**Kick-off: standard-size position servo for radio-controlled models**

Builders of model cars, aircraft and small robots need a steering and control servo that keeps working after the horn is blocked or knocked. We make components on our own lines and can dedicate tooling to this one. Plan for 50,000 a year. Processes and suppliers are open.

**It must fit**
- A frame cut-out of 41 × 20.5 mm. Below the frame, 7 mm is free at one end for the lead.
- Four 4.3 mm mounting holes at 48.4 × 10 mm, open to the ends.
- At most 27 mm below the mounting face and 20 mm above it.
- Standard horns: 25 teeth, 5.9 mm, M3 screw.
- A receiver's three 0.64 mm square pins at 2.54 mm pitch (JR pattern).

**It must do**
- Stall torque of 1.15 N m at 6 V, and at least 0.8 N m at 4.8 V.
- 60° in 0.18 s or less at 6 V, unloaded.
- Regular work with 1.5 kg on a 20 mm horn. A blocked horn may hold it at stall for 2 s.
- Travel of 90° each way for pulses of 0.5 to 2.5 ms. It must survive being driven past that at full torque.
- Play at the output of 1.2° or less with the motor held.

**Other limits**
- Mass of 65 g or less.
- Supply of 4.8 to 6 V, never more than 2.5 A.
- At least 250 mm of lead outside the case. A 20 N pull on it must not reach the electrical joints.
- Dry use only.
- A user must be able to open it with a screwdriver and change gears.

# The design

Positions use x along the case toward the motor, y across it, and z up from the base.

**1. What a blocked horn does to the shaft**

The working load is 1.5 × 9.81 × 0.02 = 0.29 N m, about a quarter of stall. Strength is therefore set by stall: 1.15 / 0.02 = 58 N on the horn. The cut-out leaves a body of 40.4 × 20 mm, with 0.3 mm free at each end and 0.25 mm at each side.

**2. Motor and ratio**

A 17 mm brushed can, 15 mm long, leaves about 1.5 mm of wall on each side in 20 mm. It gives 3.3 mN m per A. With 3.2 ohm in the winding and 0.08 in the bridge it stalls at 6 / 3.28 = 1.83 A and 0.0033 × (1.83 − 0.1) = 5.7 mN m. At 81% gear efficiency the torque asks for a ratio of about 249, and the speed allows up to 295. The tooth numbers below give 248, just short of what the torque needs.

**3. Four stages in a 20 mm case**

Three equal stages would need 6.3 : 1 each. Even on 10-tooth pinions of module 0.3, that means 63-tooth wheels of 18.9 mm pitch diameter. Only 18 mm is free between 1 mm walls. Four stages fit: 10:48, 12:48 and 12:48 at module 0.3, then 13:42 at module 0.4.

Separate pins in a row would put the motor 11 + 9 + 9 + 8.7 = 37.7 mm from the output, too far for this case. Gears 1 and 3 therefore share a 2 mm pin at x = 1, and the train folds back. Output, pins and motor lie on one line at x = −10, 1, 10 and 9.7.

**4. A pin above the motor pinion**

The second pin stands almost over the motor shaft, so it can't reach the deck. Moving it sideways fails: its wheel has only 1.6 mm to spare, and pin and pinion need 2.6 mm between centres. A moulded bridge spans the motor pinion and carries a short 1.5 mm pin. The second wheel is bell-shaped and turns over the bridge, with about 0.6 mm clear at the closest side.

**5. Gear materials follow the tooth load**

The last mesh carries 1.15 / 0.0084 = 137 N. Over 3.4 mm of face, with a form factor of about 0.35, the root sees 137 / (3.4 × 0.4 × 0.35) = 290 MPa. Nylon teeth would break.

- Output gear: stainless 420, hardened to 50 HRC.
- Three compound pinions and the third wheel: case-hardened 16MnCr5. The third mesh sees about 275 MPa.
- Second wheel: brass, at about 110 MPa.
- First wheel: free-cutting steel, against a brass motor pinion.

A hob can't run out between a pinion and a larger wheel beside it. Each compound gear is therefore two pieces: the pinion's shortened teeth are pressed into a matching broached hole.

The shared pin bends under both meshes of gear 3, to about 580 MPa at stall. It is a bought needle roller at 60 HRC.

**6. Ball bearings on the output**

Bearing centres are 8.1 mm apart. The tooth load is 137 / cos 20° = 146 N, and the horn acts 5 mm above the upper bearing.

- Lower: (146 × 5.85 + 58 × 5) / 8.1 = 141 N.
- Upper: (146 × 2.25 + 58 × 13.1) / 8.1 = 134 N.

Each figure is for the horn direction that is worst for that bearing. With the horn force along the tooth load, the two carry about 204 N together. Plain bearings with friction of 0.2 would then take 0.2 × 204 × 3 = 122 N mm, 11% of the torque, and miss the target at this ratio. Two MR106 bearings (6 × 10 × 2.5) are rated 218 N at rest.

The lower one sits inside a skirt under the gear, on a hollow post of the deck. The potentiometer's shaft passes up that post and its split tab springs into the output gear. It reads the output itself, with no gear play between.

**7. Stops that don't depend on electronics**

The controller is to stop at 90°; its firmware isn't in the model yet. At 95° a 2 mm square peg on the output gear meets a lug in the cover. At stall it pushes with 1.15 / 0.0058 = 198 N. The peg's root sees about 240 MPa and the nylon lug about 66 MPa, so the lug is the weaker side.

**8. Getting heat out of the motor**

Regular work takes 0.54 A, or 0.9 W in the winding; stall makes 10.7 W. A plastic sleeve would keep that heat near the can. The middle case is aluminium 6063-T6 with a 17.05 mm motor bore, and spreads it over the whole band. Six grooves a side, 0.3 mm deep, add about 16% to the outside surface, a modest help.

**9. Four layers, four screws**

Cover, gear deck and bottom cap are PA6-GF30. The flanges and upper bearing seat are both in the cover, so the upper bearing's load goes straight to the frame. The deck holds the motor, sensor, lower bearing and lower pin seats. Four 2 × 28 mm screws from below clamp the stack; once they are out, the cover lifts off the gears.

Brass bushes spread the shared pin's 120 N over 4 mm of width instead of 2.

**10. Board and lead**

The 28 × 14 mm board lies under the motor and is soldered to its tags, so no motor wires are needed. The lead's three 1.3 mm cores pass a TPU relief squeezed 0.5 mm in the lower seam. Ribs and a drop of adhesive hold them. Inside, they arch on about 4 mm radius, so a pull doesn't reach the solder directly.

**Making, at 50,000 a year**
- Cover, deck, cap: injection moulded, with 0.6° draft on the main walls.
- Middle case: extruded, sawn, milled and anodised, then grooved. A constant section needs no draft, so the motor bore stays straight.
- Relief: injection moulded, with slides for the passage.
- Output gear: metal injection moulded with teeth, spline, peg and key slot; tapped, hardened, and ground on both bearing seats.
- Other gears: turned and hobbed; wheels broached, hard pinions ground.
- Bushes: turned.
- Board: etched, placed and reflowed.
- Bought: motor, potentiometer, bearings, pins, screws, lead and plug.

**Assembly**
1. Press bushes into deck and cover, pinions into wheels, the motor pinion onto its shaft, and the lower bearing into the output gear.
2. Screw the potentiometer under the deck.
3. Slide gear 1 in sideways under the bridge and drop the long pin through it.
4. Fit the motor on its locating peg, which fixes polarity, and screw it down.
5. Add the short pin and gear 2.
6. Centre the potentiometer and key the output gear to it, peg toward the cable end.
7. Add gear 3 and the upper bearing, grease, and lower the cover.
8. Push the middle case up over the motor.
9. Thread the relief on the lead and bond it, solder lead and sensor wires, seat the board on its post, and solder the motor tags.
10. Seat the relief, close the cap and drive the screws crosswise.

**Check against the brief**
- Cut-out, hole pattern, horn and plug: met for the finished position, with 4.3 mm holes at 48.4 × 10 mm, 25 teeth on 5.9 mm with M3, and three sockets at 2.54 mm. The relief has to bend to pass the cut-out, which is to be tested.
- Room for the lead: missed. The relief stands out 6.1 mm of the 7 allowed, and the 0.9 mm left is too little for a lead 1.3 mm thick to turn in. The relief's nose must be shortened before release, though it then protects the lead less where it flexes.
- Below and above the mounting face: met, 24.2 and 17.3 mm of the 27 and 20 allowed.
- Stall torque: narrowly missed at 6 V, 1.147 N m by calculation against 1.15. Tooth numbers must change to lift the ratio above 249 before release, and the torque is then to be tested; at 4.8 V met, 0.90 N m against 0.8.
- Speed: 397°/s or 0.15 s by calculation, against 0.18. That is steady speed; run-up and the drag of gears and grease have to be added before it counts as met.
- Regular load and 2 s stall: torque met; temperature to be tested.
- Travel and pulses: travel met between the stops; pulse response to be tested with the firmware.
- Driving into the stops: static load carried at room temperature, 66 MPa on the lug against about 100 for moist PA6-GF30; warm strength and impact on the lugs to be tested.
- Knocks on the horn: not shown. The rotor's inertia can load the teeth beyond stall, and that load must be worked out before release.
- Play: to be tested. The teeth give 0.4°, and the estimate with pins and bearings is just under 1°.
- Mass: estimated at 57 g, to be weighed.
- Current: 1.83 A at stall, within the limit of 2.5 A; the peaks at switching on and reversing are to be tested.
- Lead length: met, about 290 mm outside the case against 250. The 20 N pull is to be tested in a frame with 7 mm free.
- Dry use: met; there are no seals.
- Opening: met, four screws. Changing gear 1 with the motor in place means rolling it in sideways past the motor pinion, which is to be tested.
- 50,000 a year: the processes suit it; line capacity is to be tested.

**Trade-offs I accept**
- The moulded seats of pins and motor must hold position within 0.04 mm, closer than moulding usually gives. The core pins are set to the first shots and each lot is gauged. Whether every lot can hold it stays open; if not, the seats must be bored after moulding.
- There is no holding brake. With the supply cut, the shaft can be turned by hand.

design.py (build123d, millimetres) builds the pieces and their assembly, and ends with product, the parts list, where each made piece names the folder of its shop programs. Part 1 of 2:

FILE: design.py
"""Standard-size RC hobby servo with metal gears and an aluminium middle case."""

from functools import cache
from math import acos, atan, cos, degrees, pi, prod, radians, sin, tan
from typing import NamedTuple

from build123d import *


# ---- Case. Its pieces share one origin, the middle of the base.
CASE_L, CASE_W, CORNER_R = 40.4, 20, 1.3
MIDDLE_Z, DECK_Z, COVER_Z = 5.5, 20.1, 23.4  # the three seams
DRAFT, LEAD_IN = 0.6, 0.3
SCREW_X, SCREW_Y = 17.7, 7.5
SCREW_D, SCREW_L, SCREW_HOLE_D, SCREW_PILOT_D = 2, 28, 2.2, 1.6
POST_R = 1.8  # corner posts round the case screws
LIP_T, LIP_H, LIP_PLAY, MIDDLE_PLAY = 0.8, 0.9, 0.05, 0.15  # locating lips, with more play in the extrusion


# ---- Gear train
class Gear(NamedTuple):
    module: float
    teeth: int
    shift: float
    z0: float
    z1: float
    backlash: float  # taken off the thickness of its teeth
    root_r: float = 0  # fillet at the roots of moulded teeth; cut teeth get theirs from the hob

    @property
    def width(self):
        return self.z1 - self.z0

    @property
    def pitch_d(self):
        return self.module * self.teeth

    @property
    def tip_d(self):  # a pinion's tips are shortened to keep their land
        return self.pitch_d + 2 * self.module * (1 + self.shift - (0.1 if self.shift > 0 else 0))

    @property
    def root_d(self):
        return self.pitch_d - 2 * self.module * (1.25 - self.shift)


PRESSURE_ANGLE, SHIFT = 20, 0.4
BACKLASH, CLOSE_BACKLASH, MOULDED_BACKLASH = 0.03, 0.015, 0.025  # the last two meshes run close; with the pins' play the output has just under 1 deg
MOTOR_PINION = Gear(0.3, 10, SHIFT, 22.4, 24.9, BACKLASH)
WHEEL_1 = Gear(0.3, 48, -SHIFT, 23.5, 24.6, BACKLASH)
PINION_1 = Gear(0.3, 12, SHIFT, WHEEL_1.z0, 26.8, BACKLASH)
WHEEL_2 = Gear(0.3, 48, -SHIFT, 25.2, 26.4, BACKLASH)
PINION_2 = Gear(0.3, 12, SHIFT, 29, 32.9, CLOSE_BACKLASH)
WHEEL_3 = Gear(0.3, 48, -SHIFT, 31, 32.8, CLOSE_BACKLASH)
PINION_3 = Gear(0.4, 13, SHIFT, 26.9, PINION_2.z1, CLOSE_BACKLASH)
OUTPUT_GEAR = Gear(0.4, 42, -SHIFT, 27, 30.4, MOULDED_BACKLASH, root_r=0.12)
STAGES = ((MOTOR_PINION, WHEEL_1), (PINION_1, WHEEL_2), (PINION_2, WHEEL_3), (PINION_3, OUTPUT_GEAR))
RATIO, EFFICIENCY = prod(wheel.teeth / pinion.teeth for pinion, wheel in STAGES), 0.81
BELL_D, BELL_BORE_D, BELL_TOP_Z = 11, 9.2, 30.4  # wheel 2 arches over the bridge
SEAT_STEP, SEAT_TIGHT = 1.5, 0.03  # a pinion is turned down by 1.5 modules where it enters its wheel
ROOT_ROOM, END_PLAY, SHAFT_PLAY, BRIDGE_PLAY = 0.2, 0.1, 0.2, 0.2

OUTPUT_X = -10
PIN_1_X = OUTPUT_X + (OUTPUT_GEAR.pitch_d + PINION_3.pitch_d) / 2
PIN_2_X = PIN_1_X + (WHEEL_3.pitch_d + PINION_2.pitch_d) / 2
MOTOR_X = PIN_1_X + (WHEEL_1.pitch_d + MOTOR_PINION.pitch_d) / 2
PIN_1_D, PIN_1_L, PIN_2_D, PIN_2_L, PIN_TOP_Z = 2, 14, 1.5, 8, 34.7  # needle rollers, 0 to 0.002 under size
PINION_PLAY, CLOSE_PLAY, BUSH_PLAY = 0.03, 0.015, 0.005  # the gears turn on their pins, the slow third one closely; the pins stand still in their bushes
BORE_CLOSURE = 0.01  # the third pinion's bore closes by this when its wheel is pressed on
BORE_1, BORE_2, BORE_3 = PIN_1_D + PINION_PLAY, PIN_2_D + PINION_PLAY, PIN_1_D + CLOSE_PLAY + BORE_CLOSURE
BUSH_L, BUSH_WALL, BUSH_PROUD, BUSH_TIGHT, BUSH_BOSS_WALL = 2, 1, 0.3, 0.03, 1.1  # a knurl grips the seat
LOWER_BUSH_Z = PINION_1.z0 - END_PLAY - BUSH_L
UPPER_BUSH_Z = PINION_3.z1 + END_PLAY

# ---- Output shaft. The spline mates with a standard 25T, 5.9 mm servo horn and its M3 screw.
SPLINE_TEETH, SPLINE_D, SPLINE_ROOT_D, SPLINE_LAND = 25, 5.9, 5.3, 0.16
SPLINE_Z, TIP_Z, TIP_D, TIP_CHAMFER_H = 37.6, 41.5, 4.9, 0.9
HORN_THREAD_D, HORN_THREAD_PITCH, HORN_CORE_D, HORN_SINK_D = 3, 0.5, 2.5, 4
HORN_THREAD_L, HORN_HOLE_L = 5.5, 7.2
# Both bearings are MR106, rated 218 N at rest. A stall against a 20 mm horn puts 140 N on the lower and 135 N on the upper one.
BEARING_BORE, BEARING_D, BEARING_W, LOWER_BEARING_Z, UPPER_BEARING_Z = 6, 10, 2.5, 25.2, 33.3
# Only the lower outer ring is pressed (N7). The others slip on by hand, so no fitting force passes the balls.
JOURNAL_D, RECESS_D = BEARING_BORE - 0.004, BEARING_D - 0.01
HOUSING_D, SPIGOT_D = BEARING_D + 0.02, BEARING_BORE - 0.02  # their seats in cover and deck
SHOULDER_D, HUB_R, RING_RELIEF_D, RING_RELIEF_H, SKIRT_D = 6.8, 0.5, 8.8, 0.2, 12.4  # the skirt under the teeth holds the lower bearing
KEY_W, KEY_L, KEY_DEPTH = 1.5, 4.4, 2.8  # slot for the potentiometer's tab
KEY_Z = LOWER_BEARING_Z + BEARING_W + RING_RELIEF_H
TAB_W, TAB_SLIT_W, TAB_SLIT_L, TAB_ROOM = 1.58, 0.5, 4, 0.5  # the split tab springs in the slot; it has no play and takes no thrust
STOP_W, STOP_H, STOP_R = 2, 2.6, 5.8  # square peg on the gear's face
GATE_LAND_TEETH = 3  # behind the peg, where the pinion never comes, the rim is plain
TRAVEL, STOP_ANGLE = 90, 95  # each way from the middle

# ---- Gear cover. The flanges mate with a standard-size servo bay: 41 x 20.5, holes 48.4 x 10.
FLANGE_Z, FLANGE_T, FLANGE_L, FLANGE_W, FLANGE_R = 24.2, 2, 55.2, 19.4, 1.6
MOUNT_X, MOUNT_Y, MOUNT_D, MOUNT_SLOT_W = 24.2, 5, 4.3, 2.5
RIB_W, RIB_H, RIB_FLAT, RIB_END_X, FLANGE_EDGE_R = 1.1, 1.9, 0.6, 27.3, 0.2
EAVE_Z, RIDGE_X, RIDGE_Z, EDGE_R = 31.6, -8.7, 34.3, 0.3
TOP_Z, TOP_START_X, TOP_END_X, TOP_W, TOP_END_W, TOP_SLOPE = 36, -9, 15.9, 14.9, 13.7, 22
TOP_START_R, TOP_END_R, TOP_BLEND_R = 4.5, 1.2, 3
LABEL_X, LABEL_MARGIN, LABEL_DEPTH = -2, 0.9, 0.15
DIMPLE_X, DIMPLE_D, DIMPLE_DEPTH = 4.4, 2.5, 0.2
BOSS_Z, BOSS_D, BOSS_SLOPE = 36.8, 14.3, 15
RING_D, RING_BORE_D, RING_H, SHAFT_HOLE_D = 11.2, 8.8, 0.25, 6.3
COVER_WALL, ROOF_WALL, GEAR_ROOM = 1, 1.2, 0.25
LUG_T, WEB_T, PILOT_DEPTH = 2.6, 0.9, 7.3
HOUSING_Z = UPPER_BEARING_Z + SHAFT_PLAY  # mouth of the bearing's seat

# ---- Gear deck
DECK_FLOOR_Z = 21.6
SEAT_FOOT_D, REGISTER_PLAY = 8.4, 0.02  # foot of the lower bearing's post; play of the motor's nose
BRIDGE_Z, BRIDGE_T, BRIDGE_D, BRIDGE_HEAD_D, SHUT_OFF = 25.2, 1.2, 7.9, 4.2, 3.5
POT_BOSS_D, POT_BOSS_Z, POT_PILOT_D = 3.6, 24.7, 1.35
BOARD_POST, BOARD_POST_D, BOARD_PIN_D, BOARD_PIN_L = (-4.4, -5.2), 3, 1.5, 1.3  # it locates the board, one way up only

# ---- Middle case
MIDDLE_WALL, MIDDLE_POST_R, MIDDLE_FILLET, MOTOR_SEAT_D = 1.2, 2.2, 0.8, 17.05
GROOVES, GROOVE_PITCH, GROOVE_W, GROOVE_DEPTH = 6, 2.25, 1.1, 0.3
GROOVE_ZS = [(MIDDLE_Z + DECK_Z) / 2 + (k - (GROOVES - 1) / 2) * GROOVE_PITCH for k in range(GROOVES)]

# ---- Bottom cap
CAP_WALL, CAP_FLOOR, CAP_EDGE_R = 1.1, 1.2, 0.6
HEAD_POCKET_D, HEAD_POCKET_H, HEAD_BOSS_D, HEAD_BOSS_Z = 3.9, 1.8, 5.7, 3.2
LEDGE_X, LEDGE_Y, LEDGE_PLAY = -6.5, 6, 0.2  # two ribs under the board's edges
CAP_NOTCH_W, CAP_NOTCH_H, CAP_NOTCH_FROM_CORNER = 1.8, 0.7, 3.4
CAP_TAB_L, CAP_TAB_XS = 3, (-11.5, 1.5)

# ---- Strain relief: width and height of its sections, and their distance from the end wall
NECK, COLLAR, NOSE, INNER_FLANGE = (6, 3.2), (7, 4.4), (5.3, 2.7), (7.4, 4.4)
COLLAR_FROM, COLLAR_TO, RELIEF_L, INNER_FLANGE_T, RELIEF_R = 1.1, 2.1, 6.1, 1, 0.4
MOUTH = (4.3, 1.7)  # it narrows to the size of the lead
NOTCH = (NECK[0], NECK[1] - 0.5)  # the seam squeezes the neck
PINCH_XS, PINCH_H, PINCH_LAND = (0.1, 1.1), 0.25, 0.3  # two pairs of ribs in the neck bite into the lead
CORE_D, SENSOR_WIRE_D, TIE_D = 1.3, 0.7, 1.6

# ---- Motor, potentiometer and board
MOTOR_D, MOTOR_L, MOTOR_NOSE_D, MOTOR_NOSE_H, MOTOR_SHAFT_D, MOTOR_BORE_D = 17, 15, 6, 1, 1, 0.985
MOTOR_SCREW_Y, MOTOR_SCREW_D, MOTOR_SCREW_L, MOTOR_THREAD_L = 6, 1.6, 4, 3.2
MOTOR_TAG, MOTOR_TAG_Y, MOTOR_TAG_HOLE_D = (1.2, 0.3), 5.2, 1.5
MOTOR_PEG_X, MOTOR_PEG_D, MOTOR_PEG_L, PEG_PLAY = 5.5, 1.3, 1, 0.2  # a peg of the deck in the can's third hole fixes the polarity
VOLTS, MOTOR_OHMS, FEED_OHMS, MOTOR_K, IDLE_AMPS = 6, 3.2, 0.08, 0.0033, 0.1  # winding; bridge; N m per A, and V s per radian
STALL_AMPS = VOLTS / (MOTOR_OHMS + FEED_OHMS)
STALL_TORQUE = round(MOTOR_K * (STALL_AMPS - IDLE_AMPS) * RATIO * EFFICIENCY, 2)
FREE_SPEED = round(degrees((VOLTS - IDLE_AMPS * (MOTOR_OHMS + FEED_OHMS)) / MOTOR_K) / RATIO)
POT_W, POT_H, POT_EAR_T, POT_EAR_W, POT_SPIGOT_D, POT_SPIGOT_H = 9, 5, 0.8, 3.6, 4.5, 0.8
POT_SHAFT_D, POT_SCREW_Y, POT_SCREW_D, POT_SCREW_L = 3, 6.3, 1.7, 5
POT_TAG_PITCH, POT_TAG_L = 2.5, 2
POT_PIP, POT_PIP_D, POT_PIP_H = (-3.2, -3.2), 1, 0.6  # it fits the deck one way round only
BOARD_L, BOARD_W, BOARD_T, BOARD_R, BOARD_Z, BOARD_PLAY = 28, 14, 1, 1, 3.5, 0.15  # 0.8 clear of the cap's ribs
LEAD_PAD_X, LEAD_PAD_PITCH, LEAD_HOLE_D, LEAD_BEND_R = -7, 2.54, 1, 4.1  # the lead arches from the relief into its holes
SENSOR_PAD_X, SENSOR_PAD_Y, SENSOR_PAD_PITCH, SENSOR_HOLE_D = -10.8, 5.7, 1.8, 0.7
SLACK_R, SLACK_Z, SLACK_PITCH, SLACK_RISE = 4.8, 10.2, 0.8, 0.4  # loop of the potentiometer's wires

# ---- Plug. It mates with a receiver's three 0.64 mm square pins at 2.54 pitch (JR pattern).
PLUG_L, PLUG_W, PLUG_T, PLUG_PITCH, PLUG_PIN = 14.2, 7.9, 2.6, 2.54, 0.64
PLUG_GRIP_L, PLUG_GRIP_STEP, PLUG_WINDOW_X, PLUG_WINDOW_L, PLUG_LATCH_L = 5, 0.2, 8.5, 1.7, 2.6
CONTACT_W, CONTACT_L = 1.7, 12
PLUG_PLANE = Plane(origin=(-43.6, -20.2, 9.2), x_dir=(-0.35, 0.81, 0.47), z_dir=(-0.55, -0.58, 0.59))

# ---- The lead is folded in four strands and tied. Path of its red core from the relief to the plug:
# x, y, z, and the roll of the flat lead from upright (brown on top).
LEAD_PATH = [
    (-28.6, -0.9, 5.2, 85), (-30.6, -3.4, 4, 60), (-32.8, -6.8, 2.4, 35), (-35.2, -11.5, 2, 15), (-35.2, -16.8, 2.1, 0),
    (-32.6, -21.6, 2.8, 0), (-26, -25.9, 4, 0), (-19.5, -27.4, 4.7, 0), (-14, -26.2, 4.8, 0), (-7.2, -21.6, 4.6, 0),
    (-1.6, -16.8, 3.7, 0), (5, -13.4, 3, 0), (10.6, -12.4, 2.7, 0), (12.6, -14.8, 2.5, 0), (10.6, -17.8, 2.4, 0),
    (4.4, -21, 2.4, 0), (-3, -25.2, 3, 0), (-11.8, -29.6, 4.6, 0), (-21.5, -33.6, 5.6, 0), (-31, -35.3, 6, 0),
    (-41, -35, 7.5, 0), (-48, -34.2, 9.6, 0), (-50.6, -30.8, 10.6, 0), (-47, -27.3, 11.2, 0), (-39.7, -28.7, 10, 0),
    (-30.5, -31.3, 7.6, 0), (-22, -31.3, 6, 0), (-12.6, -28.5, 4.8, 0), (-3.6, -23.9, 3.6, 0), (3.8, -19.6, 3, 0),
    (8.8, -17, 3, 0), (9.8, -14.9, 3.2, 0), (5.4, -14.9, 3.4, 0), (-1.2, -18.6, 4.4, 0), (-6.8, -23.2, 5, 0),
    (-13.3, -27.4, 4.8, 0), (-21, -29.6, 4.2, 0), (-29, -32, 3.2, 0), (-36.4, -30.8, 3.8, -10), (-40.6, -26.8, 5.6, -25),
]
TIE_CENTRE, TIE_HEADING, TIE_RADII, TIE_PITCH = (-14.2, -28.2, 4.7), 28, (3.7, 3.3), 2.4

UP = (Align.CENTER, Align.CENTER, Align.MIN)
DOWN = (Align.CENTER, Align.CENTER, Align.MAX)
CORNERS = [(sx * SCREW_X, sy * SCREW_Y) for sx in (-1, 1) for sy in (-1, 1)]


# ---------------------------------------------------------------- shared sketches and features
def level(z, x=0):
    return Plane.XY.offset(z).shift_origin((x, 0, z))


def slope(angle):
    return tan(radians(angle))


def outline(inset=0, post_r=0, blend=0.4):
    """The case in plan, or the room inside a wall of that inset, less its corner posts."""
    with BuildSketch() as plan:
        if not post_r:
            RectangleRounded(CASE_L - 2 * inset, CASE_W - 2 * inset, max(CORNER_R - inset, blend))
        else:
            Rectangle(CASE_L - 2 * inset, CASE_W - 2 * inset)
            with Locations(*[(x + post_r * x / SCREW_X, y + post_r * y / SCREW_Y) for x, y in CORNERS]):
                RectangleRounded(4 * post_r, 4 * post_r, post_r, mode=Mode.SUBTRACT)
            fillet([v for v in plan.vertices() if abs(v.X) > CASE_L / 2 - inset - 0.01 or abs(v.Y) > CASE_W / 2 - inset - 0.01], blend)
    return plan.sketch


def drafted(z0, z1, inset=0, post_r=0):
    """The case's outline or room as a solid that narrows from z0 toward z1."""
    lean = abs(z1 - z0) * slope(DRAFT)
    return loft([level(z0) * outline(inset, post_r), level(z1) * outline(inset + lean, post_r and post_r + lean)], ruled=True, mode=Mode.PRIVATE)


def peg(x, y, d, z0, z1, draft=DRAFT, mode=Mode.ADD):
    """A round boss or cored hole of diameter d at z0, which narrows toward z1."""
    radii = (d / 2, d / 2 - abs(z1 - z0) * slope(draft))
    with Locations((x, y, min(z0, z1))):
        Cone(*(radii if z1 > z0 else radii[::-1]), abs(z1 - z0), align=UP, mode=mode)


def lead_in(x, y, d, z, way, depth=LEAD_IN, mode=Mode.SUBTRACT):
    """The chamfered mouth, at z, of a hole of diameter d that runs up (way 1) or down (-1) from there."""
    peg(x, y, d + 2 * depth, z, z + way * depth, 45, mode)


def bush_seat(x, pin_d, z, way, mode):
    """The blind seat of a pin's bush, with its mouth at z."""
    d = pin_d + 2 * BUSH_WALL - BUSH_TIGHT
    with Locations((x, 0, z)):
        Cylinder(d / 2, BUSH_L - BUSH_PROUD, align=UP if way > 0 else DOWN, mode=mode)
    peg(x, 0, d + LEAD_IN, z, z + way * LEAD_IN, degrees(atan(0.5)), mode)


def bush_boss_d(pin_d):
    return pin_d + 2 * (BUSH_WALL + BUSH_BOSS_WALL)


def flank_angle(gear, r):
    """Half the angle that an involute tooth takes up at radius r."""
    alpha = radians(PRESSURE_ANGLE)
    here = acos(min(1, gear.pitch_d / 2 * cos(alpha) / r))
    thickness = gear.module * (pi / 2 + 2 * gear.shift * tan(alpha)) - gear.backlash
    return degrees(thickness / gear.pitch_d + tan(alpha) - alpha - tan(here) + here)


def polar(r, angle):
    return r * cos(radians(angle)), r * sin(radians(angle))


def toothed(gear):
    """The outline of a spur gear, with a tooth on +x."""
    root, tip, pitch = gear.root_d / 2, gear.tip_d / 2, 360 / gear.teeth
    foot = max(root, gear.pitch_d / 2 * cos(radians(PRESSURE_ANGLE)))
    with BuildSketch() as plan:
        with BuildLine():
            for k in range(gear.teeth):
                for side in (-1, 1):
                    flank = [polar(r, k * pitch + side * flank_angle(gear, r)) for r in (root, foot, (foot + tip) / 2, tip)]
                    ThreePointArc(*flank[1:])
                    if foot > root:
                        Line(*flank[:2])
                ThreePointArc(*[polar(tip, k * pitch + side * flank_angle(gear, tip)) for side in (-1, 0, 1)])
                ThreePointArc(*[polar(root, (k + 0.5) * pitch + side * (pitch / 2 - flank_angle(gear, root))) for side in (-1, 0, 1)])
        make_face()
        if gear.root_r:
            fillet([v for v in plan.vertices() if Vector(v).length < root + 0.001], gear.root_r)
    return plan.sketch


def seat_d(pinion):
    return pinion.tip_d - SEAT_STEP * pinion.module


def socket_pilot_d(pinion):
    """The stock drill that clears the root fillets of a pinion."""
    return round(pinion.root_d + ROOT_ROOM, 1)


def pilot_chamfer(pinion):
    """The shortened teeth are bevelled down to their roots, so that the pinion's end centres itself in the wheel."""
    return round((seat_d(pinion) - pinion.root_d) / 2, 2)


def socket_points(pinion):
    """The broached hole of a wheel, which takes the shortened teeth of its pinion."""
    inner, outer = socket_pilot_d(pinion) / 2, (seat_d(pinion) - SEAT_TIGHT) / 2
    radii = (inner, (inner + outer) / 2, outer)
    tooth = [(r, side * flank_angle(pinion, r)) for side, along in ((-1, radii), (0, [outer]), (1, radii[::-1])) for r in along]
    return [polar(r, k * 360 / pinion.teeth + angle) for k in range(pinion.teeth) for r, angle in tooth]


def turned(*points):
    """Half a section (r, z), ready to be revolved about z."""
    with BuildSketch(Plane.XZ) as half:
        Polygon(*points, align=None)
    return half.sketch


# ---------------------------------------------------------------- gear cover
def under_roof(drop=0):
    """All that lies under the cover's shallow roof."""
    half = CASE_L / 2
    with BuildPart() as body:
        with BuildSketch(Plane.XZ):
            Polygon((-half, COVER_Z), (half, COVER_Z), (half, EAVE_Z - drop), (RIDGE_X, RIDGE_Z - drop), (-half, EAVE_Z - drop), align=None)
        extrude(amount=CASE_W, both=True)
    return body.part


def top_plan(grow):
    """The raised top in plan, grown on all sides."""
    x0, x1, y0, y1 = TOP_START_X - grow, TOP_END_X + grow, TOP_W / 2 + grow, TOP_END_W / 2 + grow
    with BuildSketch() as plan:
        Polygon((x0, -y0), (x1, -y1), (x1, y1), (x0, y0), align=None)
        fillet(plan.vertices().group_by(Axis.X)[-1], TOP_END_R + grow / 4)
        fillet(plan.vertices().group_by(Axis.X)[0], TOP_START_R + grow)
    return plan.sketch


def raised_top(wall, z0, z1):
    return loft([level(z) * top_plan((TOP_Z - z) * slope(TOP_SLOPE) - wall) for z in (z0, z1)], ruled=True, mode=Mode.PRIVATE)


def boss_d(z):
    return BOSS_D + 2 * (BOSS_Z - z) * slope(BOSS_SLOPE)


def blended_top(z):
    """The raised top at this height, with the hollow blends that run into the boss."""
    r = boss_d(z) / 2 - 0.02
    with BuildSketch() as plan:
        add(top_plan((TOP_Z - z) * slope(TOP_SLOPE)))
        with Locations((OUTPUT_X, 0)):
            Circle(r)
        fillet([v for v in plan.vertices() if v.X > OUTPUT_X and abs((Vector(v) - (OUTPUT_X, 0)).length - r) < 0.001], TOP_BLEND_R)
    return level(z) * plan.sketch


@cache
def cover_skin():
    """The outside of the cover as one solid."""
    with BuildPart() as skin:
        add(drafted(FLANGE_Z, TOP_Z))
        add(under_roof(), mode=Mode.INTERSECT)
        fillet([e for e in skin.edges() if e.bounding_box().min.Z > EAVE_Z - 0.1 and abs(e.center().X - RIDGE_X) > 0.1], EDGE_R)
        extrude(level(COVER_Z) * outline(), FLANGE_Z - COVER_Z)
        with BuildPart() as top:
            loft([blended_top(EAVE_Z - EDGE_R), blended_top(TOP_Z)], ruled=True)
            fillet(top.edges().group_by(Axis.Z)[-1], EDGE_R)
            with BuildSketch(level(TOP_Z)) as label:  # recess for the label
                add(top_plan(-LABEL_MARGIN))
                split(bisect_by=Plane.YZ.offset(LABEL_X))
                fillet(label.vertices().group_by(Axis.X)[0], LABEL_MARGIN)
            extrude(amount=-LABEL_DEPTH, mode=Mode.SUBTRACT)
            peg(DIMPLE_X, 0, DIMPLE_D, TOP_Z - LABEL_DEPTH, TOP_Z - LABEL_DEPTH - DIMPLE_DEPTH, 45, Mode.SUBTRACT)
        with BuildPart() as boss:
            peg(OUTPUT_X, 0, boss_d(EAVE_Z - 2 * EDGE_R), EAVE_Z - 2 * EDGE_R, BOSS_Z, BOSS_SLOPE)
            fillet(boss.edges().group_by(Axis.Z)[-1], EDGE_R)
            peg(OUTPUT_X, 0, RING_D, BOSS_Z, BOSS_Z + RING_H, BOSS_SLOPE)
            peg(OUTPUT_X, 0, RING_BORE_D, BOSS_Z + RING_H, BOSS_Z, BOSS_SLOPE, Mode.SUBTRACT)
        with BuildPart() as flanges:  # with their slotted holes
            with BuildSketch(level(FLANGE_Z)) as plan:
                RectangleRounded(FLANGE_L, FLANGE_W, FLANGE_R)
                with GridLocations(2 * MOUNT_X, 2 * MOUNT_Y, 2, 2):
                    Circle(MOUNT_D / 2, mode=Mode.SUBTRACT)
                with GridLocations(FLANGE_L, 2 * MOUNT_Y, 2, 2):
                    Rectangle(FLANGE_L - 2 * MOUNT_X, MOUNT_SLOT_W, mode=Mode.SUBTRACT)
                fillet([v for v in plan.vertices() if abs(v.X) > MOUNT_X and abs(v.Y) < MOUNT_Y + MOUNT_D / 2], EDGE_R)
            extrude(amount=FLANGE_T)
            fillet(flanges.edges().group_by(Axis.Z)[-1], FLANGE_EDGE_R)
        foot, root = FLANGE_Z + FLANGE_T, CASE_L / 2 - COVER_WALL / 2
        with BuildSketch(Plane.XZ):  # a rib on each flange, which runs out at its tip
            Polygon((root, foot), (RIB_END_X, foot), (CASE_L / 2 + RIB_FLAT, foot + RIB_H), (root, foot + RIB_H), align=None)
            mirror(about=Plane.YZ)
        extrude(amount=RIB_W / 2, both=True)
    return skin.part


def stop_lugs():
    """Two lugs in plan, which the output gear's peg meets at STOP_ANGLE."""
    inner = BEARING_D / 2 + END_PLAY
    with BuildSketch() as plan:
        with Locations(Location((OUTPUT_X, 0), 180 - STOP_ANGLE)), Locations((inner, -STOP_W / 2)):
            Rectangle(CASE_W / 2 - inner - COVER_WALL / 2, LUG_T, align=(Align.MIN, Align.MAX))
        mirror(about=Plane.XZ)
    return plan.sketch


@cache
def cover_room():
    """All that is hollow in the cover."""
    ceiling, bearing_top = TOP_Z - ROOF_WALL - LABEL_DEPTH, HOUSING_Z + BEARING_W
    boss_z, lug_z = UPPER_BUSH_Z + BUSH_PROUD, OUTPUT_GEAR.z1 + SHAFT_PLAY + GEAR_ROOM
    pins = ((PIN_1_X, PIN_1_D), (PIN_2_X, PIN_2_D))
    with BuildPart() as room:
        add(under_roof(ROOF_WALL))
        add(raised_top(ROOF_WALL, EAVE_Z - ROOF_WALL - EDGE_R, ceiling))
        add(drafted(COVER_Z, TOP_Z, COVER_WALL, POST_R), mode=Mode.INTERSECT)
        peg(OUTPUT_X, 0, boss_d(OUTPUT_GEAR.z1) - 2 * COVER_WALL, OUTPUT_GEAR.z1, HOUSING_Z, BOSS_SLOPE)  # way of the stop peg
        peg(PIN_1_X, 0, WHEEL_3.tip_d + 2 * GEAR_ROOM, WHEEL_3.z0, WHEEL_3.z1 + GEAR_ROOM)
        peg(OUTPUT_X, 0, boss_d(ceiling) - ROOF_WALL, TOP_Z, HOUSING_Z, 2 * BOSS_SLOPE, Mode.SUBTRACT)  # bearing housing
        for x, d in pins:
            peg(x, 0, bush_boss_d(d), TOP_Z, boss_z, mode=Mode.SUBTRACT)
        with Locations(((OUTPUT_X + PIN_2_X) / 2, 0, boss_z + BUSH_PROUD)):  # web from housing to bosses
            Box(PIN_2_X - OUTPUT_X, WEB_T, TOP_Z - boss_z, align=UP, mode=Mode.SUBTRACT)
        extrude(level(lug_z) * stop_lugs(), TOP_Z - lug_z, dir=(0, 0, 1), mode=Mode.SUBTRACT)
        peg(OUTPUT_X, 0, HOUSING_D + 2 * EDGE_R, HOUSING_Z, HOUSING_Z + EDGE_R, 45)
        with Locations((OUTPUT_X, 0, HOUSING_Z)):
            Cylinder(HOUSING_D / 2, bearing_top - HOUSING_Z, align=UP)
            Cylinder(RING_BORE_D / 2 - EDGE_R, bearing_top + END_PLAY - HOUSING_Z, align=UP)
            Cylinder(SHAFT_HOLE_D / 2, BOSS_Z - HOUSING_Z, align=UP)
        for x, d in pins:
            bush_seat(x, d, boss_z, 1, Mode.ADD)
        for x, y in CORNERS:
            peg(x, y, SCREW_PILOT_D + 0.05, COVER_Z, COVER_Z + PILOT_DEPTH)
    return room.part


def make_gear_cover():
    with BuildPart() as cover:
        add(cover_skin())
        add(cover_room(), mode=Mode.SUBTRACT)
    return cover.part


# ---------------------------------------------------------------- gear deck
def deck_cores():
    """The holes that are cored from the underside of the deck."""
    nose_d, spigot_d = MOTOR_NOSE_D + REGISTER_PLAY, POT_SPIGOT_D + LIP_PLAY
    with BuildPart() as cores:
        for x, y in CORNERS:
            peg(x, y, SCREW_HOLE_D + 0.1, DECK_Z, COVER_Z)
        for side in (-1, 1):
            peg(OUTPUT_X, side * POT_SCREW_Y, POT_PILOT_D + 0.05, DECK_Z, POT_BOSS_Z)
            peg(MOTOR_X, side * MOTOR_SCREW_Y, MOTOR_SCREW_D + 0.3, DECK_Z, DECK_FLOOR_Z, 0.01)
        peg(OUTPUT_X, 0, POT_SHAFT_D + 0.4, DECK_Z, LOWER_BEARING_Z + BEARING_W)
        peg(OUTPUT_X + POT_PIP[0], POT_PIP[1], POT_PIP_D + PEG_PLAY, DECK_Z, DECK_Z + POT_PIP_H + END_PLAY)
        for x, d, depth in ((OUTPUT_X, spigot_d, POT_SPIGOT_H + END_PLAY), (MOTOR_X, nose_d, DECK_FLOOR_Z - DECK_Z)):
            with Locations((x, 0, DECK_Z)):
                Cylinder(d / 2, depth, align=UP)
            lead_in(x, 0, d, DECK_Z, 1, mode=Mode.ADD)
        peg(MOTOR_X, 0, nose_d, DECK_FLOOR_Z, BRIDGE_Z, SHUT_OFF)
    return cores.part


def lips(z, way, inset, end_xs, spans):
    """Lengths of locating lip that stand up (way 1) or hang (-1) from z: at the given ends, and between pairs of x along both sides."""
    x, y = CASE_L / 2 - inset - LIP_T / 2, CASE_W / 2 - inset - LIP_T / 2
    with BuildPart() as lip:
        with BuildSketch(level(z)):
            for end in end_xs:
                with Locations((end * x, 0)):
                    Rectangle(LIP_T, 2 * (SCREW_Y - MIDDLE_POST_R - MIDDLE_FILLET))
            for x0, x1 in spans:
                with Locations(((x0 + x1) / 2, y), ((x0 + x1) / 2, -y)):
                    Rectangle(x1 - x0, LIP_T)
        extrude(amount=way * LIP_H)
        tips = lip.edges().group_by(Axis.Z)[-1 if way > 0 else 0]
        chamfer([e for e in tips if abs(e.center().X) > x + LIP_T / 4 or abs(e.center().Y) > y + LIP_T / 4], LEAD_IN)
    return lip.part


@cache
def make_gear_deck():
    lip_inset, lip_end = COVER_WALL + LIP_PLAY, SCREW_X - POST_R - MIDDLE_FILLET
    lane = WHEEL_1.tip_d / 2 + GEAR_ROOM  # gear 1 slides in sideways, so this lane stays free above the seam
    boss_z, head_z, board_top = LOWER_BUSH_Z + BUSH_L - BUSH_PROUD, PINION_2.z0 - BRIDGE_PLAY, BOARD_Z + BOARD_T
    with BuildPart() as deck:
        add(drafted(DECK_Z, COVER_Z))
        extrude(level(COVER_Z) * outline(lip_inset + LIP_T, MIDDLE_POST_R, 0.3), DECK_FLOOR_Z - COVER_Z, dir=(0, 0, 1), mode=Mode.SUBTRACT)
        add(lips(COVER_Z, 1, lip_inset, (-1, 1), [(-lip_end, PIN_1_X - lane), (PIN_1_X + lane, lip_end)]))
        add(lips(DECK_Z, -1, MIDDLE_WALL + MIDDLE_PLAY, (-1,), [(OUTPUT_X + POT_W / 2, PIN_1_X)]))
        with BuildPart() as post:  # hollow post of the lower bearing; its shoulder takes the thrust on the shaft
            peg(OUTPUT_X, 0, SHOULDER_D + 0.08, DECK_FLOOR_Z, LOWER_BEARING_Z)
            peg(OUTPUT_X, 0, SEAT_FOOT_D, DECK_FLOOR_Z, boss_z, 30)
            with Locations((OUTPUT_X, 0, LOWER_BEARING_Z)):
                Cylinder(SPIGOT_D / 2, BEARING_W, align=UP)
            chamfer(post.edges().group_by(Axis.Z)[-1], LEAD_IN)
        for side in (-1, 1):  # bosses of the potentiometer's screws
            peg(OUTPUT_X, side * POT_SCREW_Y, POT_BOSS_D, DECK_FLOOR_Z, POT_BOSS_Z)
            with Locations((OUTPUT_X, side * (POT_SCREW_Y + POT_BOSS_D / 3), DECK_FLOOR_Z)):
                Box(POT_BOSS_D - 0.4, POT_BOSS_D / 2, COVER_Z + LIP_H - LEAD_IN - DECK_FLOOR_Z, align=UP)
        with Locations((OUTPUT_X, 0, DECK_FLOOR_Z)):
            Box(WEB_T, 2 * POT_SCREW_Y, COVER_Z + LIP_H - DECK_FLOOR_Z, align=UP)
        peg(PIN_1_X, 0, bush_boss_d(PIN_1_D), DECK_FLOOR_Z, boss_z)
        with BuildPart():  # bridge over the motor pinion, open toward gear 1
            peg(MOTOR_X, 0, BRIDGE_D, DECK_FLOOR_Z, BRIDGE_Z + BRIDGE_T)
            split(bisect_by=Plane(origin=(PIN_1_X + lane, 0, DECK_FLOOR_Z), z_dir=(1, 0, -slope(DRAFT))))
            peg(PIN_2_X, 0, BRIDGE_HEAD_D, BRIDGE_Z, head_z)
        peg(*BOARD_POST, BOARD_POST_D, DECK_Z, board_top)
        with BuildPart() as pegs:  # into the board and into the motor's face
            peg(*BOARD_POST, BOARD_PIN_D, board_top, board_top - BOARD_PIN_L)
            peg(MOTOR_X + MOTOR_PEG_X, 0, MOTOR_PEG_D, DECK_Z, DECK_Z - MOTOR_PEG_L)
            chamfer([solid.edges().sort_by(Axis.Z)[0] for solid in pegs.solids()], LEAD_IN)
        add(deck_cores(), mode=Mode.SUBTRACT)
        bush_seat(PIN_1_X, PIN_1_D, boss_z, -1, Mode.SUBTRACT)
        with Locations((PIN_1_X, 0, PIN_TOP_Z - PIN_1_L)):
            Cylinder(PIN_1_D / 2 + END_PLAY, BUSH_L, align=UP, mode=Mode.SUBTRACT)
        with Locations((PIN_2_X, 0, PIN_TOP_Z - PIN_2_L)):
            Cylinder(PIN_2_D / 2, PIN_2_L, align=UP, mode=Mode.SUBTRACT)
        lead_in(PIN_2_X, 0, PIN_2_D, head_z, -1)
    return deck.part


# ---------------------------------------------------------------- middle case, cap and relief
def middle_cavity():
    """The extruded room for sensor and wires, which ends at the ring round the motor."""
    with BuildSketch() as plan:
        add(outline(MIDDLE_WALL, MIDDLE_POST_R, MIDDLE_FILLET))
        split(bisect_by=Plane.YZ.offset(MOTOR_X), keep=Keep.BOTTOM)
        with Locations((MOTOR_X, 0)):
            Circle(MOTOR_SEAT_D / 2 + MIDDLE_WALL, mode=Mode.SUBTRACT)
        fillet(plan.vertices().group_by(Axis.X)[-1], MIDDLE_FILLET)
    return plan.sketch


def relief_notch():
    with BuildPart() as notch, Locations((-CASE_L / 2, 0, MIDDLE_Z)):
        Box(4 * MIDDLE_WALL, *NOTCH)
    return notch.part


def make_middle_case():
    with BuildPart() as middle:
        with BuildSketch(level(MIDDLE_Z)):
            add(outline())
            add(middle_cavity(), mode=Mode.SUBTRACT)
            with Locations((MOTOR_X, 0)):
                Circle(MOTOR_SEAT_D / 2, mode=Mode.SUBTRACT)
            with Locations(*CORNERS):
                Circle(SCREW_HOLE_D / 2, mode=Mode.SUBTRACT)
        extrude(amount=DECK_Z - MIDDLE_Z)
        peg(MOTOR_X, 0, MOTOR_SEAT_D + 2 * LEAD_IN, DECK_Z, DECK_Z - LEAD_IN, 45, Mode.SUBTRACT)
        with Locations(*[(0, side * CASE_W / 2, z) for side in (-1, 1) for z in GROOVE_ZS]):  # cooling grooves
            Box(CASE_L, 2 * GROOVE_DEPTH, GROOVE_W, mode=Mode.SUBTRACT)
        add(relief_notch(), mode=Mode.SUBTRACT)
    return middle.part


@cache
def cap_room():
    """All that is hollow in the cap, seen from the seam."""
    rib_y = CASE_W / 2 - MIDDLE_WALL - MIDDLE_PLAY - LIP_T
    with BuildPart() as room:
        add(drafted(MIDDLE_Z, CAP_FLOOR, CAP_WALL, POST_R))
        for x, y in CORNERS:  # bosses over the screw heads
            peg(x, y, HEAD_BOSS_D, 0, HEAD_BOSS_Z, mode=Mode.SUBTRACT)
        with BuildSketch(level(BOARD_Z - LEDGE_PLAY)), Locations((LEDGE_X, CASE_W / 2), (LEDGE_X, -CASE_W / 2)):  # they keep the board on the deck's post
            Rectangle(LIP_T, CASE_W - 2 * LEDGE_Y)
        extrude(amount=LEDGE_PLAY - BOARD_Z, taper=-DRAFT, mode=Mode.SUBTRACT)
        with BuildSketch(level(MIDDLE_Z)), Locations(*[(x, side * (rib_y + LIP_T)) for x in CAP_TAB_XS for side in (-1, 1)]):  # ribs under the lips
            Rectangle(CAP_TAB_L, 2 * LIP_T)
        extrude(amount=CAP_FLOOR - MIDDLE_Z, taper=-DRAFT, mode=Mode.SUBTRACT)
        for x, y in CORNERS:
            peg(x, y, SCREW_HOLE_D + 0.1, MIDDLE_Z, HEAD_POCKET_H)
        with BuildPart():
            add(relief_notch())
            add(drafted(MIDDLE_Z, 0), mode=Mode.INTERSECT)
    return room.part


def make_bottom_cap():
    with BuildPart() as cap:
        add(drafted(MIDDLE_Z, 0))
        fillet(cap.edges().group_by(Axis.Z)[0], CAP_EDGE_R)
        add(cap_room(), mode=Mode.SUBTRACT)
        add(lips(MIDDLE_Z, 1, MIDDLE_WALL + MIDDLE_PLAY, (), [(x - CAP_TAB_L / 2, x + CAP_TAB_L / 2) for x in CAP_TAB_XS]))
        for x, y in CORNERS:
            peg(x, y, HEAD_POCKET_D + 0.05, 0, HEAD_POCKET_H, mode=Mode.SUBTRACT)
        with GridLocations(CASE_L - 2 * CAP_NOTCH_FROM_CORNER, CASE_W, 2, 2):  # the head pockets break through the lower edge
            Box(CAP_NOTCH_W, 2 * (CASE_W / 2 - SCREW_Y), CAP_NOTCH_H, align=UP, mode=Mode.SUBTRACT)
        with GridLocations(CASE_L, CASE_W - 2 * CAP_NOTCH_FROM_CORNER, 2, 2):
            Box(2 * (CASE_L / 2 - SCREW_X), CAP_NOTCH_W, CAP_NOTCH_H, align=UP, mode=Mode.SUBTRACT)
    return cap.part


RELIEF_INSIDE = MIDDLE_WALL + LIP_PLAY + INNER_FLANGE_T


def relief_passage():
    """A funnel from the nose to the neck, where the ribs stand in it from above and below."""
    lead = (3 * CORE_D, CORE_D)
    with BuildPart() as passage:
        for size, x in ((MOUTH, -RELIEF_L), (lead, -COLLAR_FROM)):
            with BuildSketch(Plane.YZ.offset(x)):
                RectangleRounded(*size, RELIEF_R)
        loft(ruled=True)
        with BuildSketch(Plane.YZ.offset(-COLLAR_FROM)):
            RectangleRounded(*lead, RELIEF_R)
        extrude(amount=COLLAR_FROM + RELIEF_INSIDE)
        with BuildSketch(Plane.XZ):
            with Locations(*[(x, -CORE_D / 2) for x in PINCH_XS]):
                Trapezoid(PINCH_LAND + 2 * PINCH_H, PINCH_H, 45, align=(Align.CENTER, Align.MIN))
            mirror(about=Plane.XZ)
        extrude(amount=lead[0], both=True, mode=Mode.SUBTRACT)
    return passage.part


def make_strain_relief():
    """Its origin lies on the outside of the end wall, on the axis of the lead."""
    with BuildPart() as relief:
        for size, x0, x1 in ((COLLAR, -COLLAR_TO, -COLLAR_FROM), (NECK, -COLLAR_FROM, RELIEF_INSIDE), (INNER_FLANGE, RELIEF_INSIDE - INNER_FLANGE_T, RELIEF_INSIDE)):
            with BuildSketch(Plane.YZ.offset(x0)):
                RectangleRounded(*size, RELIEF_R)
            extrude(amount=x1 - x0)
        for size, x in (((COLLAR[0] - RELIEF_R, COLLAR[1] - RELIEF_R), -COLLAR_TO), (NOSE, -RELIEF_L)):
            with BuildSketch(Plane.YZ.offset(x)):
                RectangleRounded(*size, RELIEF_R)
        loft(ruled=True)
        add(relief_passage(), mode=Mode.SUBTRACT)
    return relief.part


# ---------------------------------------------------------------- gears, each with z = 0 at the underside of its teeth
def spur_pinion(gear, bore_d, seat=None):
    """seat: from and to, where the teeth are shortened to enter the wheel. The full teeth are the shoulder that it stops on."""
    with BuildPart() as pinion:
        extrude(toothed(gear), gear.width, dir=(0, 0, 1))
        if seat:
            z0, z1 = (z - gear.z0 for z in seat)
            end, shoulder, way = (z1, z0, -1) if z0 else (z0, z1, 1)
            r, bevel = seat_d(gear) / 2, pilot_chamfer(gear)
            revolve(turned((r - bevel, end), (r, end + way * bevel), (r, shoulder), (gear.tip_d, shoulder), (gear.tip_d, end)), Axis.Z, mode=Mode.SUBTRACT)
        Cylinder(bore_d / 2, gear.width, align=UP, mode=Mode.SUBTRACT)
        lead_in(0, 0, bore_d, 0, 1)
        lead_in(0, 0, bore_d, gear.width, -1)
    return pinion.part


def spur_wheel(gear, pinion, bell=False):
    length = BELL_TOP_Z - gear.z0 if bell else gear.width
    with BuildPart() as wheel:
        extrude(toothed(gear), gear.width, dir=(0, 0, 1))
        if bell:
            Cylinder(BELL_D / 2, length, align=UP)
            Cylinder(BELL_BORE_D / 2, pinion.z0 + END_PLAY - gear.z0, align=UP, mode=Mode.SUBTRACT)
        else:
            lead_in(0, 0, socket_pilot_d(pinion), 0, 1)
        lead_in(0, 0, socket_pilot_d(pinion), length, -1)
        with BuildSketch():
            Polygon(*socket_points(pinion), align=None)
        extrude(amount=length, mode=Mode.SUBTRACT)
    return wheel.part


SEAT_1, SEAT_2, SEAT_3 = (WHEEL_1.z0, WHEEL_1.z1), (PINION_2.z0, BELL_TOP_Z), (WHEEL_3.z0, PINION_3.z1)


def make_motor_pinion():
    return spur_pinion(MOTOR_PINION, MOTOR_BORE_D)


def make_pinion_1():
    return spur_pinion(PINION_1, BORE_1, SEAT_1)


def make_pinion_2():
    return spur_pinion(PINION_2, BORE_2, SEAT_2)


def make_pinion_3():
    return spur_pinion(PINION_3, BORE_3, SEAT_3)


def make_wheel_1():
    return spur_wheel(WHEEL_1, PINION_1)


def make_wheel_2():
    return spur_wheel(WHEEL_2, PINION_2, bell=True)


def make_wheel_3():
    return spur_wheel(WHEEL_3, PINION_3)


def spline_end():
    """The splined, chamfered end of the output shaft."""
    z0, z1 = SPLINE_Z - OUTPUT_GEAR.z0, TIP_Z - OUTPUT_GEAR.z0
    pitch, land = 360 / SPLINE_TEETH, degrees(SPLINE_LAND / SPLINE_D)
    tooth = ((SPLINE_ROOT_D, land - pitch / 2), (SPLINE_D, -land), (SPLINE_D, land), (SPLINE_ROOT_D, pitch / 2 - land))
    with BuildPart() as spline:
        with BuildSketch(level(z0)):
            Polygon(*[polar(d / 2, k * pitch + a) for k in range(SPLINE_TEETH) for d, a in tooth], align=None)
        extrude(amount=z1 - z0)
        peg(0, 0, JOURNAL_D, z0, z0 + (JOURNAL_D - SPLINE_ROOT_D) / 2 + END_PLAY, 45)  # the teeth run out in a cone
        revolve(turned((TIP_D / 2, z1), (SPLINE_D - TIP_D / 2, z1 - 2 * TIP_CHAMFER_H), (SPLINE_D, z1)), Axis.Z, mode=Mode.SUBTRACT)
    return spline.part


def output_pocket(recess_d):
    """The hollow under the output gear: the lower bearing's seat, the relief over its inner ring, and the key slot."""
    mouth, key = LOWER_BEARING_Z - OUTPUT_GEAR.z0, KEY_Z - OUTPUT_GEAR.z0
    with BuildPart() as pocket:
        with Locations((0, 0, mouth)):
            Cylinder(recess_d / 2, BEARING_W, align=UP)
            Cylinder(RING_RELIEF_D / 2, key - mouth, align=UP)
        peg(0, 0, RECESS_D + 2 * LEAD_IN, mouth, mouth + 2 * LEAD_IN, 45)
        with BuildSketch(level(key)):
            SlotOverall(KEY_L, KEY_W)
        extrude(amount=KEY_DEPTH)
        with BuildSketch(level(key)):
            SlotOverall(KEY_L + 2 * LEAD_IN, KEY_W + 2 * LEAD_IN)
        extrude(amount=LEAD_IN, taper=45)
    return pocket.part


def output_body(journal_d):
    """The outside of the output gear."""
    gear = OUTPUT_GEAR
    land = (GATE_LAND_TEETH - 1) * 360 / gear.teeth
    with BuildPart() as body:
        extrude(toothed(gear), gear.width, dir=(0, 0, 1))
        Cylinder(gear.tip_d / 2, gear.width, land, rotation=(0, 0, 180 - land / 2), align=None)
        peg(0, 0, SKIRT_D, 0, LOWER_BEARING_Z - gear.z0)
        with BuildSketch(level(gear.width)), Locations((-STOP_R, 0)):
            RectangleRounded(STOP_W, STOP_W, EDGE_R)
        extrude(amount=STOP_H)
        Cylinder(SHOULDER_D / 2, UPPER_BEARING_Z - gear.z0, align=UP)
        Cylinder(journal_d / 2, SPLINE_Z - gear.z0, align=UP)
        fillet([e for e in body.edges().filter_by_position(Axis.Z, gear.width, gear.width) if abs(e.length - pi * SHOULDER_D) < 0.01], HUB_R)
        add(spline_end())
    return body.part


def make_output_gear():
    tip = TIP_Z - OUTPUT_GEAR.z0
    with BuildPart() as output:
        add(output_body(JOURNAL_D))
        add(output_pocket(RECESS_D), mode=Mode.SUBTRACT)
        with Locations((0, 0, tip)):
            Cylinder(HORN_THREAD_D / 2, HORN_THREAD_L, align=DOWN, mode=Mode.SUBTRACT)
            Cylinder(HORN_CORE_D / 2, HORN_HOLE_L, align=DOWN, mode=Mode.SUBTRACT)
        lead_in(0, 0, HORN_CORE_D, tip, -1, (HORN_SINK_D - HORN_CORE_D) / 2)
    return output.part


def pin_bush(pin_d):
    with BuildPart() as bush:
        Cylinder(pin_d / 2 + BUSH_WALL, BUSH_L, align=UP)
        Cylinder((pin_d + BUSH_PLAY) / 2, BUSH_L, align=UP, mode=Mode.SUBTRACT)
        chamfer(bush.edges().filter_by(GeomType.CIRCLE), LEAD_IN)
    return bush.part


def make_pin_bush():
    return pin_bush(PIN_1_D)


def make_small_pin_bush():
    return pin_bush(PIN_2_D)


def make_control_board():
    """It is fitted upside down, with its parts toward the cap."""
    with BuildPart() as board:
        with BuildSketch():
            RectangleRounded(BOARD_L, BOARD_W, BOARD_R)
            with Locations((BOARD_POST[0], -BOARD_POST[1])):
                Circle(BOARD_PIN_D / 2 + BOARD_PLAY, mode=Mode.SUBTRACT)
            with Locations((MOTOR_X, 0)), GridLocations(0, 2 * MOTOR_TAG_Y, 1, 2):
                Circle(MOTOR_TAG_HOLE_D / 2, mode=Mode.SUBTRACT)
            with Locations((LEAD_PAD_X, 0)), GridLocations(0, LEAD_PAD_PITCH, 1, 3):
                Circle(LEAD_HOLE_D / 2, mode=Mode.SUBTRACT)
            with Locations((SENSOR_PAD_X, -SENSOR_PAD_Y)), GridLocations(SENSOR_PAD_PITCH, 0, 3, 1):
                Circle(SENSOR_HOLE_D / 2, mode=Mode.SUBTRACT)
        extrude(amount=BOARD_T)
    return board.part


# ---------------------------------------------------------------- bought parts
def dowel(d, length):
    with BuildPart() as pin:
        Cylinder(d / 2, length, align=UP)
        chamfer(pin.edges().filter_by(GeomType.CIRCLE), d / 10)
    return pin.part


def bearing_ring(outer):
    bore, outside, width = BEARING_BORE, BEARING_D, BEARING_W
    step = (outside - bore) / 8
    with BuildPart() as ring:
        if outer:
            Cylinder(outside / 2, width, align=UP)
            Cylinder(outside / 2 - step, width, align=UP, mode=Mode.SUBTRACT)
            with Locations((0, 0, width / 2)):
                Cylinder(outside / 2 - step, width * 0.7)
                Cylinder(bore / 2 + step + 0.03, width, mode=Mode.SUBTRACT)
        else:
            Cylinder(bore / 2 + step, width, align=UP)
            Cylinder(bore / 2, width, align=UP, mode=Mode.SUBTRACT)
        chamfer(ring.edges().filter_by(GeomType.CIRCLE).group_by(SortBy.RADIUS)[-1 if outer else 0], END_PLAY)
    return ring.part

def pan_screw(d, length, head_d, head_h, point=0):
    """A cross-recessed pan head screw; point: the length of a thread-forming point."""
    tip = [(0.1 * d, -length), (d / 2, point - length)] if point else [(0.38 * d, -length), (d / 2, 0.12 * d - length)]
    with BuildPart() as screw:
        revolve(turned((0, -length), *tip, (d / 2, 0), (head_d / 2, 0), (head_d / 2, head_h), (0, head_h)), Axis.Z)
        fillet(screw.edges().group_by(Axis.Z)[-1], 0.4 * head_h)
        with BuildSketch(level(head_h)):
            Rectangle(0.55 * head_d, 0.12 * head_d)
            Rectangle(0.12 * head_d, 0.55 * head_d)
        extrude(amount=-0.55 * head_h, mode=Mode.SUBTRACT)
    return screw.part


def make_motor_can():
    """Its front face lies on z = 0."""
    foot = DECK_Z - BOARD_Z - BOARD_T
    with BuildPart() as can:
        Cylinder(MOTOR_D / 2, MOTOR_L, align=DOWN)
        fillet(can.edges().filter_by(GeomType.CIRCLE), 0.5)
        Cylinder(MOTOR_NOSE_D / 2, MOTOR_NOSE_H, align=UP)
        chamfer(can.edges().group_by(Axis.Z)[-1], EDGE_R)
        Cylinder(MOTOR_NOSE_D / 2, foot - 2 * END_PLAY, align=DOWN)
        with GridLocations(0, 2 * MOTOR_TAG_Y, 1, 2):  # solder tags on insulating feet
            Box(3, 2, foot, align=DOWN)
            Box(*MOTOR_TAG, foot + BOARD_T + 0.8, align=DOWN)
        with GridLocations(0, 2 * MOTOR_SCREW_Y, 1, 2):
            Cylinder(MOTOR_SCREW_D / 2, MOTOR_THREAD_L, align=DOWN, mode=Mode.SUBTRACT)
        with Locations((MOTOR_PEG_X, 0)):
            Cylinder((MOTOR_PEG_D + PEG_PLAY) / 2, 2 * MOTOR_PEG_L, align=DOWN, mode=Mode.SUBTRACT)
        with Locations((0, 0, MOTOR_NOSE_H)):
            Cylinder(MOTOR_SHAFT_D / 2 + 0.015, MOTOR_L + MOTOR_NOSE_H, align=DOWN, mode=Mode.SUBTRACT)
    return can.part


def make_motor_shaft():
    with BuildPart() as shaft:
        with Locations((0, 0, END_PLAY - MOTOR_L)):
            add(dowel(MOTOR_SHAFT_D, MOTOR_L - END_PLAY + MOTOR_PINION.z1 - DECK_Z))
    return shaft.part


def make_potentiometer_body():
    """Its mounting face lies on z = 0."""
    with BuildPart() as body:
        with BuildSketch():
            SlotCenterToCenter(2 * POT_SCREW_Y, POT_EAR_W, rotation=90)
            with GridLocations(0, 2 * POT_SCREW_Y, 1, 2):
                Circle(POT_SCREW_D / 2 + 0.1, mode=Mode.SUBTRACT)
        extrude(amount=-POT_EAR_T)
        with BuildSketch():
            RectangleRounded(POT_W, POT_W, 1)
        extrude(amount=-POT_H)
        Cylinder(POT_SPIGOT_D / 2, POT_SPIGOT_H, align=UP)
        with Locations(POT_PIP):
            Cylinder(POT_PIP_D / 2, POT_PIP_H, align=UP)
        with Locations((POT_W / 2 - 1, 0, -POT_H)), GridLocations(0, POT_TAG_PITCH, 1, 3):
            Box(0.3, 1, POT_TAG_L, align=DOWN)
        with Locations((0, 0, POT_SPIGOT_H)):
            Cylinder(POT_SHAFT_D / 2 + 0.02, POT_H, align=DOWN, mode=Mode.SUBTRACT)
    return body.part


def make_potentiometer_shaft():
    foot, root, tip = POT_SPIGOT_H - POT_H + END_PLAY, KEY_Z - TAB_ROOM - DECK_Z, KEY_Z + KEY_DEPTH - TAB_ROOM - DECK_Z
    with BuildPart() as shaft:
        with Locations((0, 0, foot)):
            Cylinder(POT_SHAFT_D / 2, tip - foot, align=UP)
        with Locations((0, 0, root)), GridLocations(0, TAB_W + POT_SHAFT_D, 1, 2):  # two flats leave the tab
            Box(POT_SHAFT_D, POT_SHAFT_D, KEY_DEPTH, align=UP, mode=Mode.SUBTRACT)
        chamfer(shaft.edges().filter_by(Axis.X).group_by(Axis.Z)[-1], LEAD_IN)
        with Locations((0, 0, tip)):
            Box(POT_SHAFT_D, TAB_SLIT_W, TAB_SLIT_L, align=DOWN, mode=Mode.SUBTRACT)
    return shaft.part


def make_plug_housing():
    """The lead enters at x = 0; the latch windows face +z."""
    forward = (Align.MIN, Align.CENTER, Align.CENTER)
    with BuildPart() as housing:
        Box(PLUG_L, PLUG_W, PLUG_T, align=forward)
        chamfer(housing.edges().filter_by(Axis.X).group_by(Axis.Z)[0], 0.5)  # the JR key
        Box(PLUG_GRIP_L, PLUG_W + PLUG_GRIP_STEP, PLUG_T + PLUG_GRIP_STEP, align=forward)
        with GridLocations(0, PLUG_PITCH, 1, 3):
            Box(PLUG_L - 0.8, CONTACT_W, CONTACT_W, align=forward, mode=Mode.SUBTRACT)
            Box(PLUG_L, PLUG_PIN + 0.3, PLUG_PIN + 0.3, align=forward, mode=Mode.SUBTRACT)
            with Locations((PLUG_WINDOW_X + PLUG_WINDOW_L / 2, 0, 0)):
                Box(PLUG_WINDOW_L, CONTACT_W, PLUG_T, align=UP, mode=Mode.SUBTRACT)
            with Locations(*[(PLUG_WINDOW_X - PLUG_LATCH_L / 2, side * (CONTACT_W - 0.3) / 2, 0) for side in (-1, 1)]):
                Box(PLUG_LATCH_L, 0.3, PLUG_T, align=UP, mode=Mode.SUBTRACT)
    return housing.part


def make_plug_contact():
    """A crimp barrel at x = 0, then the box that takes the pin."""
    forward, barrel = (Align.MIN, Align.CENTER, Align.CENTER), PLUG_WINDOW_X - (PLUG_L - 0.8 - CONTACT_L)
    with BuildPart() as contact:
        with BuildSketch(Plane.YZ):
            Circle(CONTACT_W / 2 - 0.05)
        extrude(amount=barrel)
        with Locations((barrel, 0, 0)):
            Box(CONTACT_L - barrel, CONTACT_W, CONTACT_W, align=forward)
            with Locations((0.5, 0, 0)):
                Box(CONTACT_L, PLUG_PIN, PLUG_PIN, align=forward, mode=Mode.SUBTRACT)
    return contact.part


# ---------------------------------------------------------------- placing
def meshed(turn, gear, other, toward):
    """The turn of a gear that meshes with one at this turn, and lies in the direction toward."""
    return toward + 180 + 180 / other.teeth - (turn - toward) * gear.teeth / other.teeth


TURN_3 = meshed(0, OUTPUT_GEAR, PINION_3, 0)
TURN_2 = meshed(TURN_3, WHEEL_3, PINION_2, 0)
TURN_1 = meshed(TURN_2, WHEEL_2, PINION_1, 180)
TURN_MOTOR = meshed(TURN_1, WHEEL_1, MOTOR_PINION, 0)


def at(x, z, turn=0, y=0):
    return Location((x, y, z), (0, 0, turn))


def inverted(x, y, z):
    return Location((x, y, z), (180, 0, 0))


def cable(d, finish, points, first=None, last=None):
    """A cable on the case through these points; first, last: its direction at the ends."""
    points = [Vector(p) for p in points]
    ways = [(points[min(k + 1, len(points) - 1)] - p).normalized() + (p - points[max(k - 1, 0)]).normalized() if 0 < k < len(points) - 1 else None for k, p in enumerate(points)]
    ways[0], ways[-1] = Vector(first or points[1] - points[0]), Vector(last or points[-1] - points[-2])
    return {"d": d, "finish": finish, "through": [["case", [round(v, 2) for v in p], [round(v, 3) for v in way.normalized()]] for p, way in zip(points, ways)]}


def lead_arch():
    """x and z of the lead's slack: up from its holes in the board, over, and level again at the relief."""
    r, z = LEAD_BEND_R, BOARD_Z + BOARD_T
    rise = degrees(acos((1 + (MIDDLE_Z - z) / r) / 2))
    crest, trough = Vector(LEAD_PAD_X - r, z), Vector(LEAD_PAD_X - r - 2 * r * sin(radians(rise)), MIDDLE_Z + r)
    return [crest + polar(r, k * (90 + rise) / 5) for k in range(6)] + [trough + polar(r, a - 90) for a in (rise / 2, 0)]


def lead_core(side, finish):
    """One core from its hole in the board to its contact; side: -1 brown, 0 red, 1 orange."""
    y, path = side * CORE_D, [Vector(row[:3]) for row in LEAD_PATH]
    arch = lead_arch()
    inside = [(p.X, side * (LEAD_PAD_PITCH + (CORE_D - LEAD_PAD_PITCH) * (1 - cos(pi * k / (len(arch) - 1))) / 2), p.Y) for k, p in enumerate(arch)]
    inside += [(x - CASE_L / 2, y, MIDDLE_Z) for x in (RELIEF_INSIDE - INNER_FLANGE_T, 0, 1 - RELIEF_L, -RELIEF_L)]
    outside = []
    for k, row in enumerate(LEAD_PATH):
        way = (path[min(k + 1, len(path) - 1)] - path[max(k - 1, 0)]).normalized()
        left = Vector(0, 0, 1).cross(way).normalized()
        outside.append(path[k] - (way.cross(left) * cos(radians(row[3])) + left * sin(radians(row[3]))) * y)
    ends = [PLUG_PLANE.from_local_coords((x, side * PLUG_PITCH, 0)) for x in (-0.5, PLUG_L - 0.8 - CONTACT_L)]
    return cable(CORE_D, finish, inside + outside + ends, (0, 0, 1))


def sensor_wire(k, finish):
    """It makes half a turn under the potentiometer, outside and above its neighbour: slack to lift the board out."""
    tag = (OUTPUT_X + POT_W / 2 - 1, k * POT_TAG_PITCH, DECK_Z - POT_H - POT_TAG_L)
    pad = (SENSOR_PAD_X + k * SENSOR_PAD_PITCH, SENSOR_PAD_Y, BOARD_Z + BOARD_T)
    start, end = 25 * k - 50, -15 * k - 220
    loop = [Vector(*polar(SLACK_R + k * SLACK_PITCH, start + (end - start) * step / 4), SLACK_Z + k * SLACK_RISE) + (OUTPUT_X, 0, 0) for step in range(5)]
    return cable(SENSOR_WIRE_D, finish, [tag, *loop, pad], (0, 0, -1), (0, 0, -1))
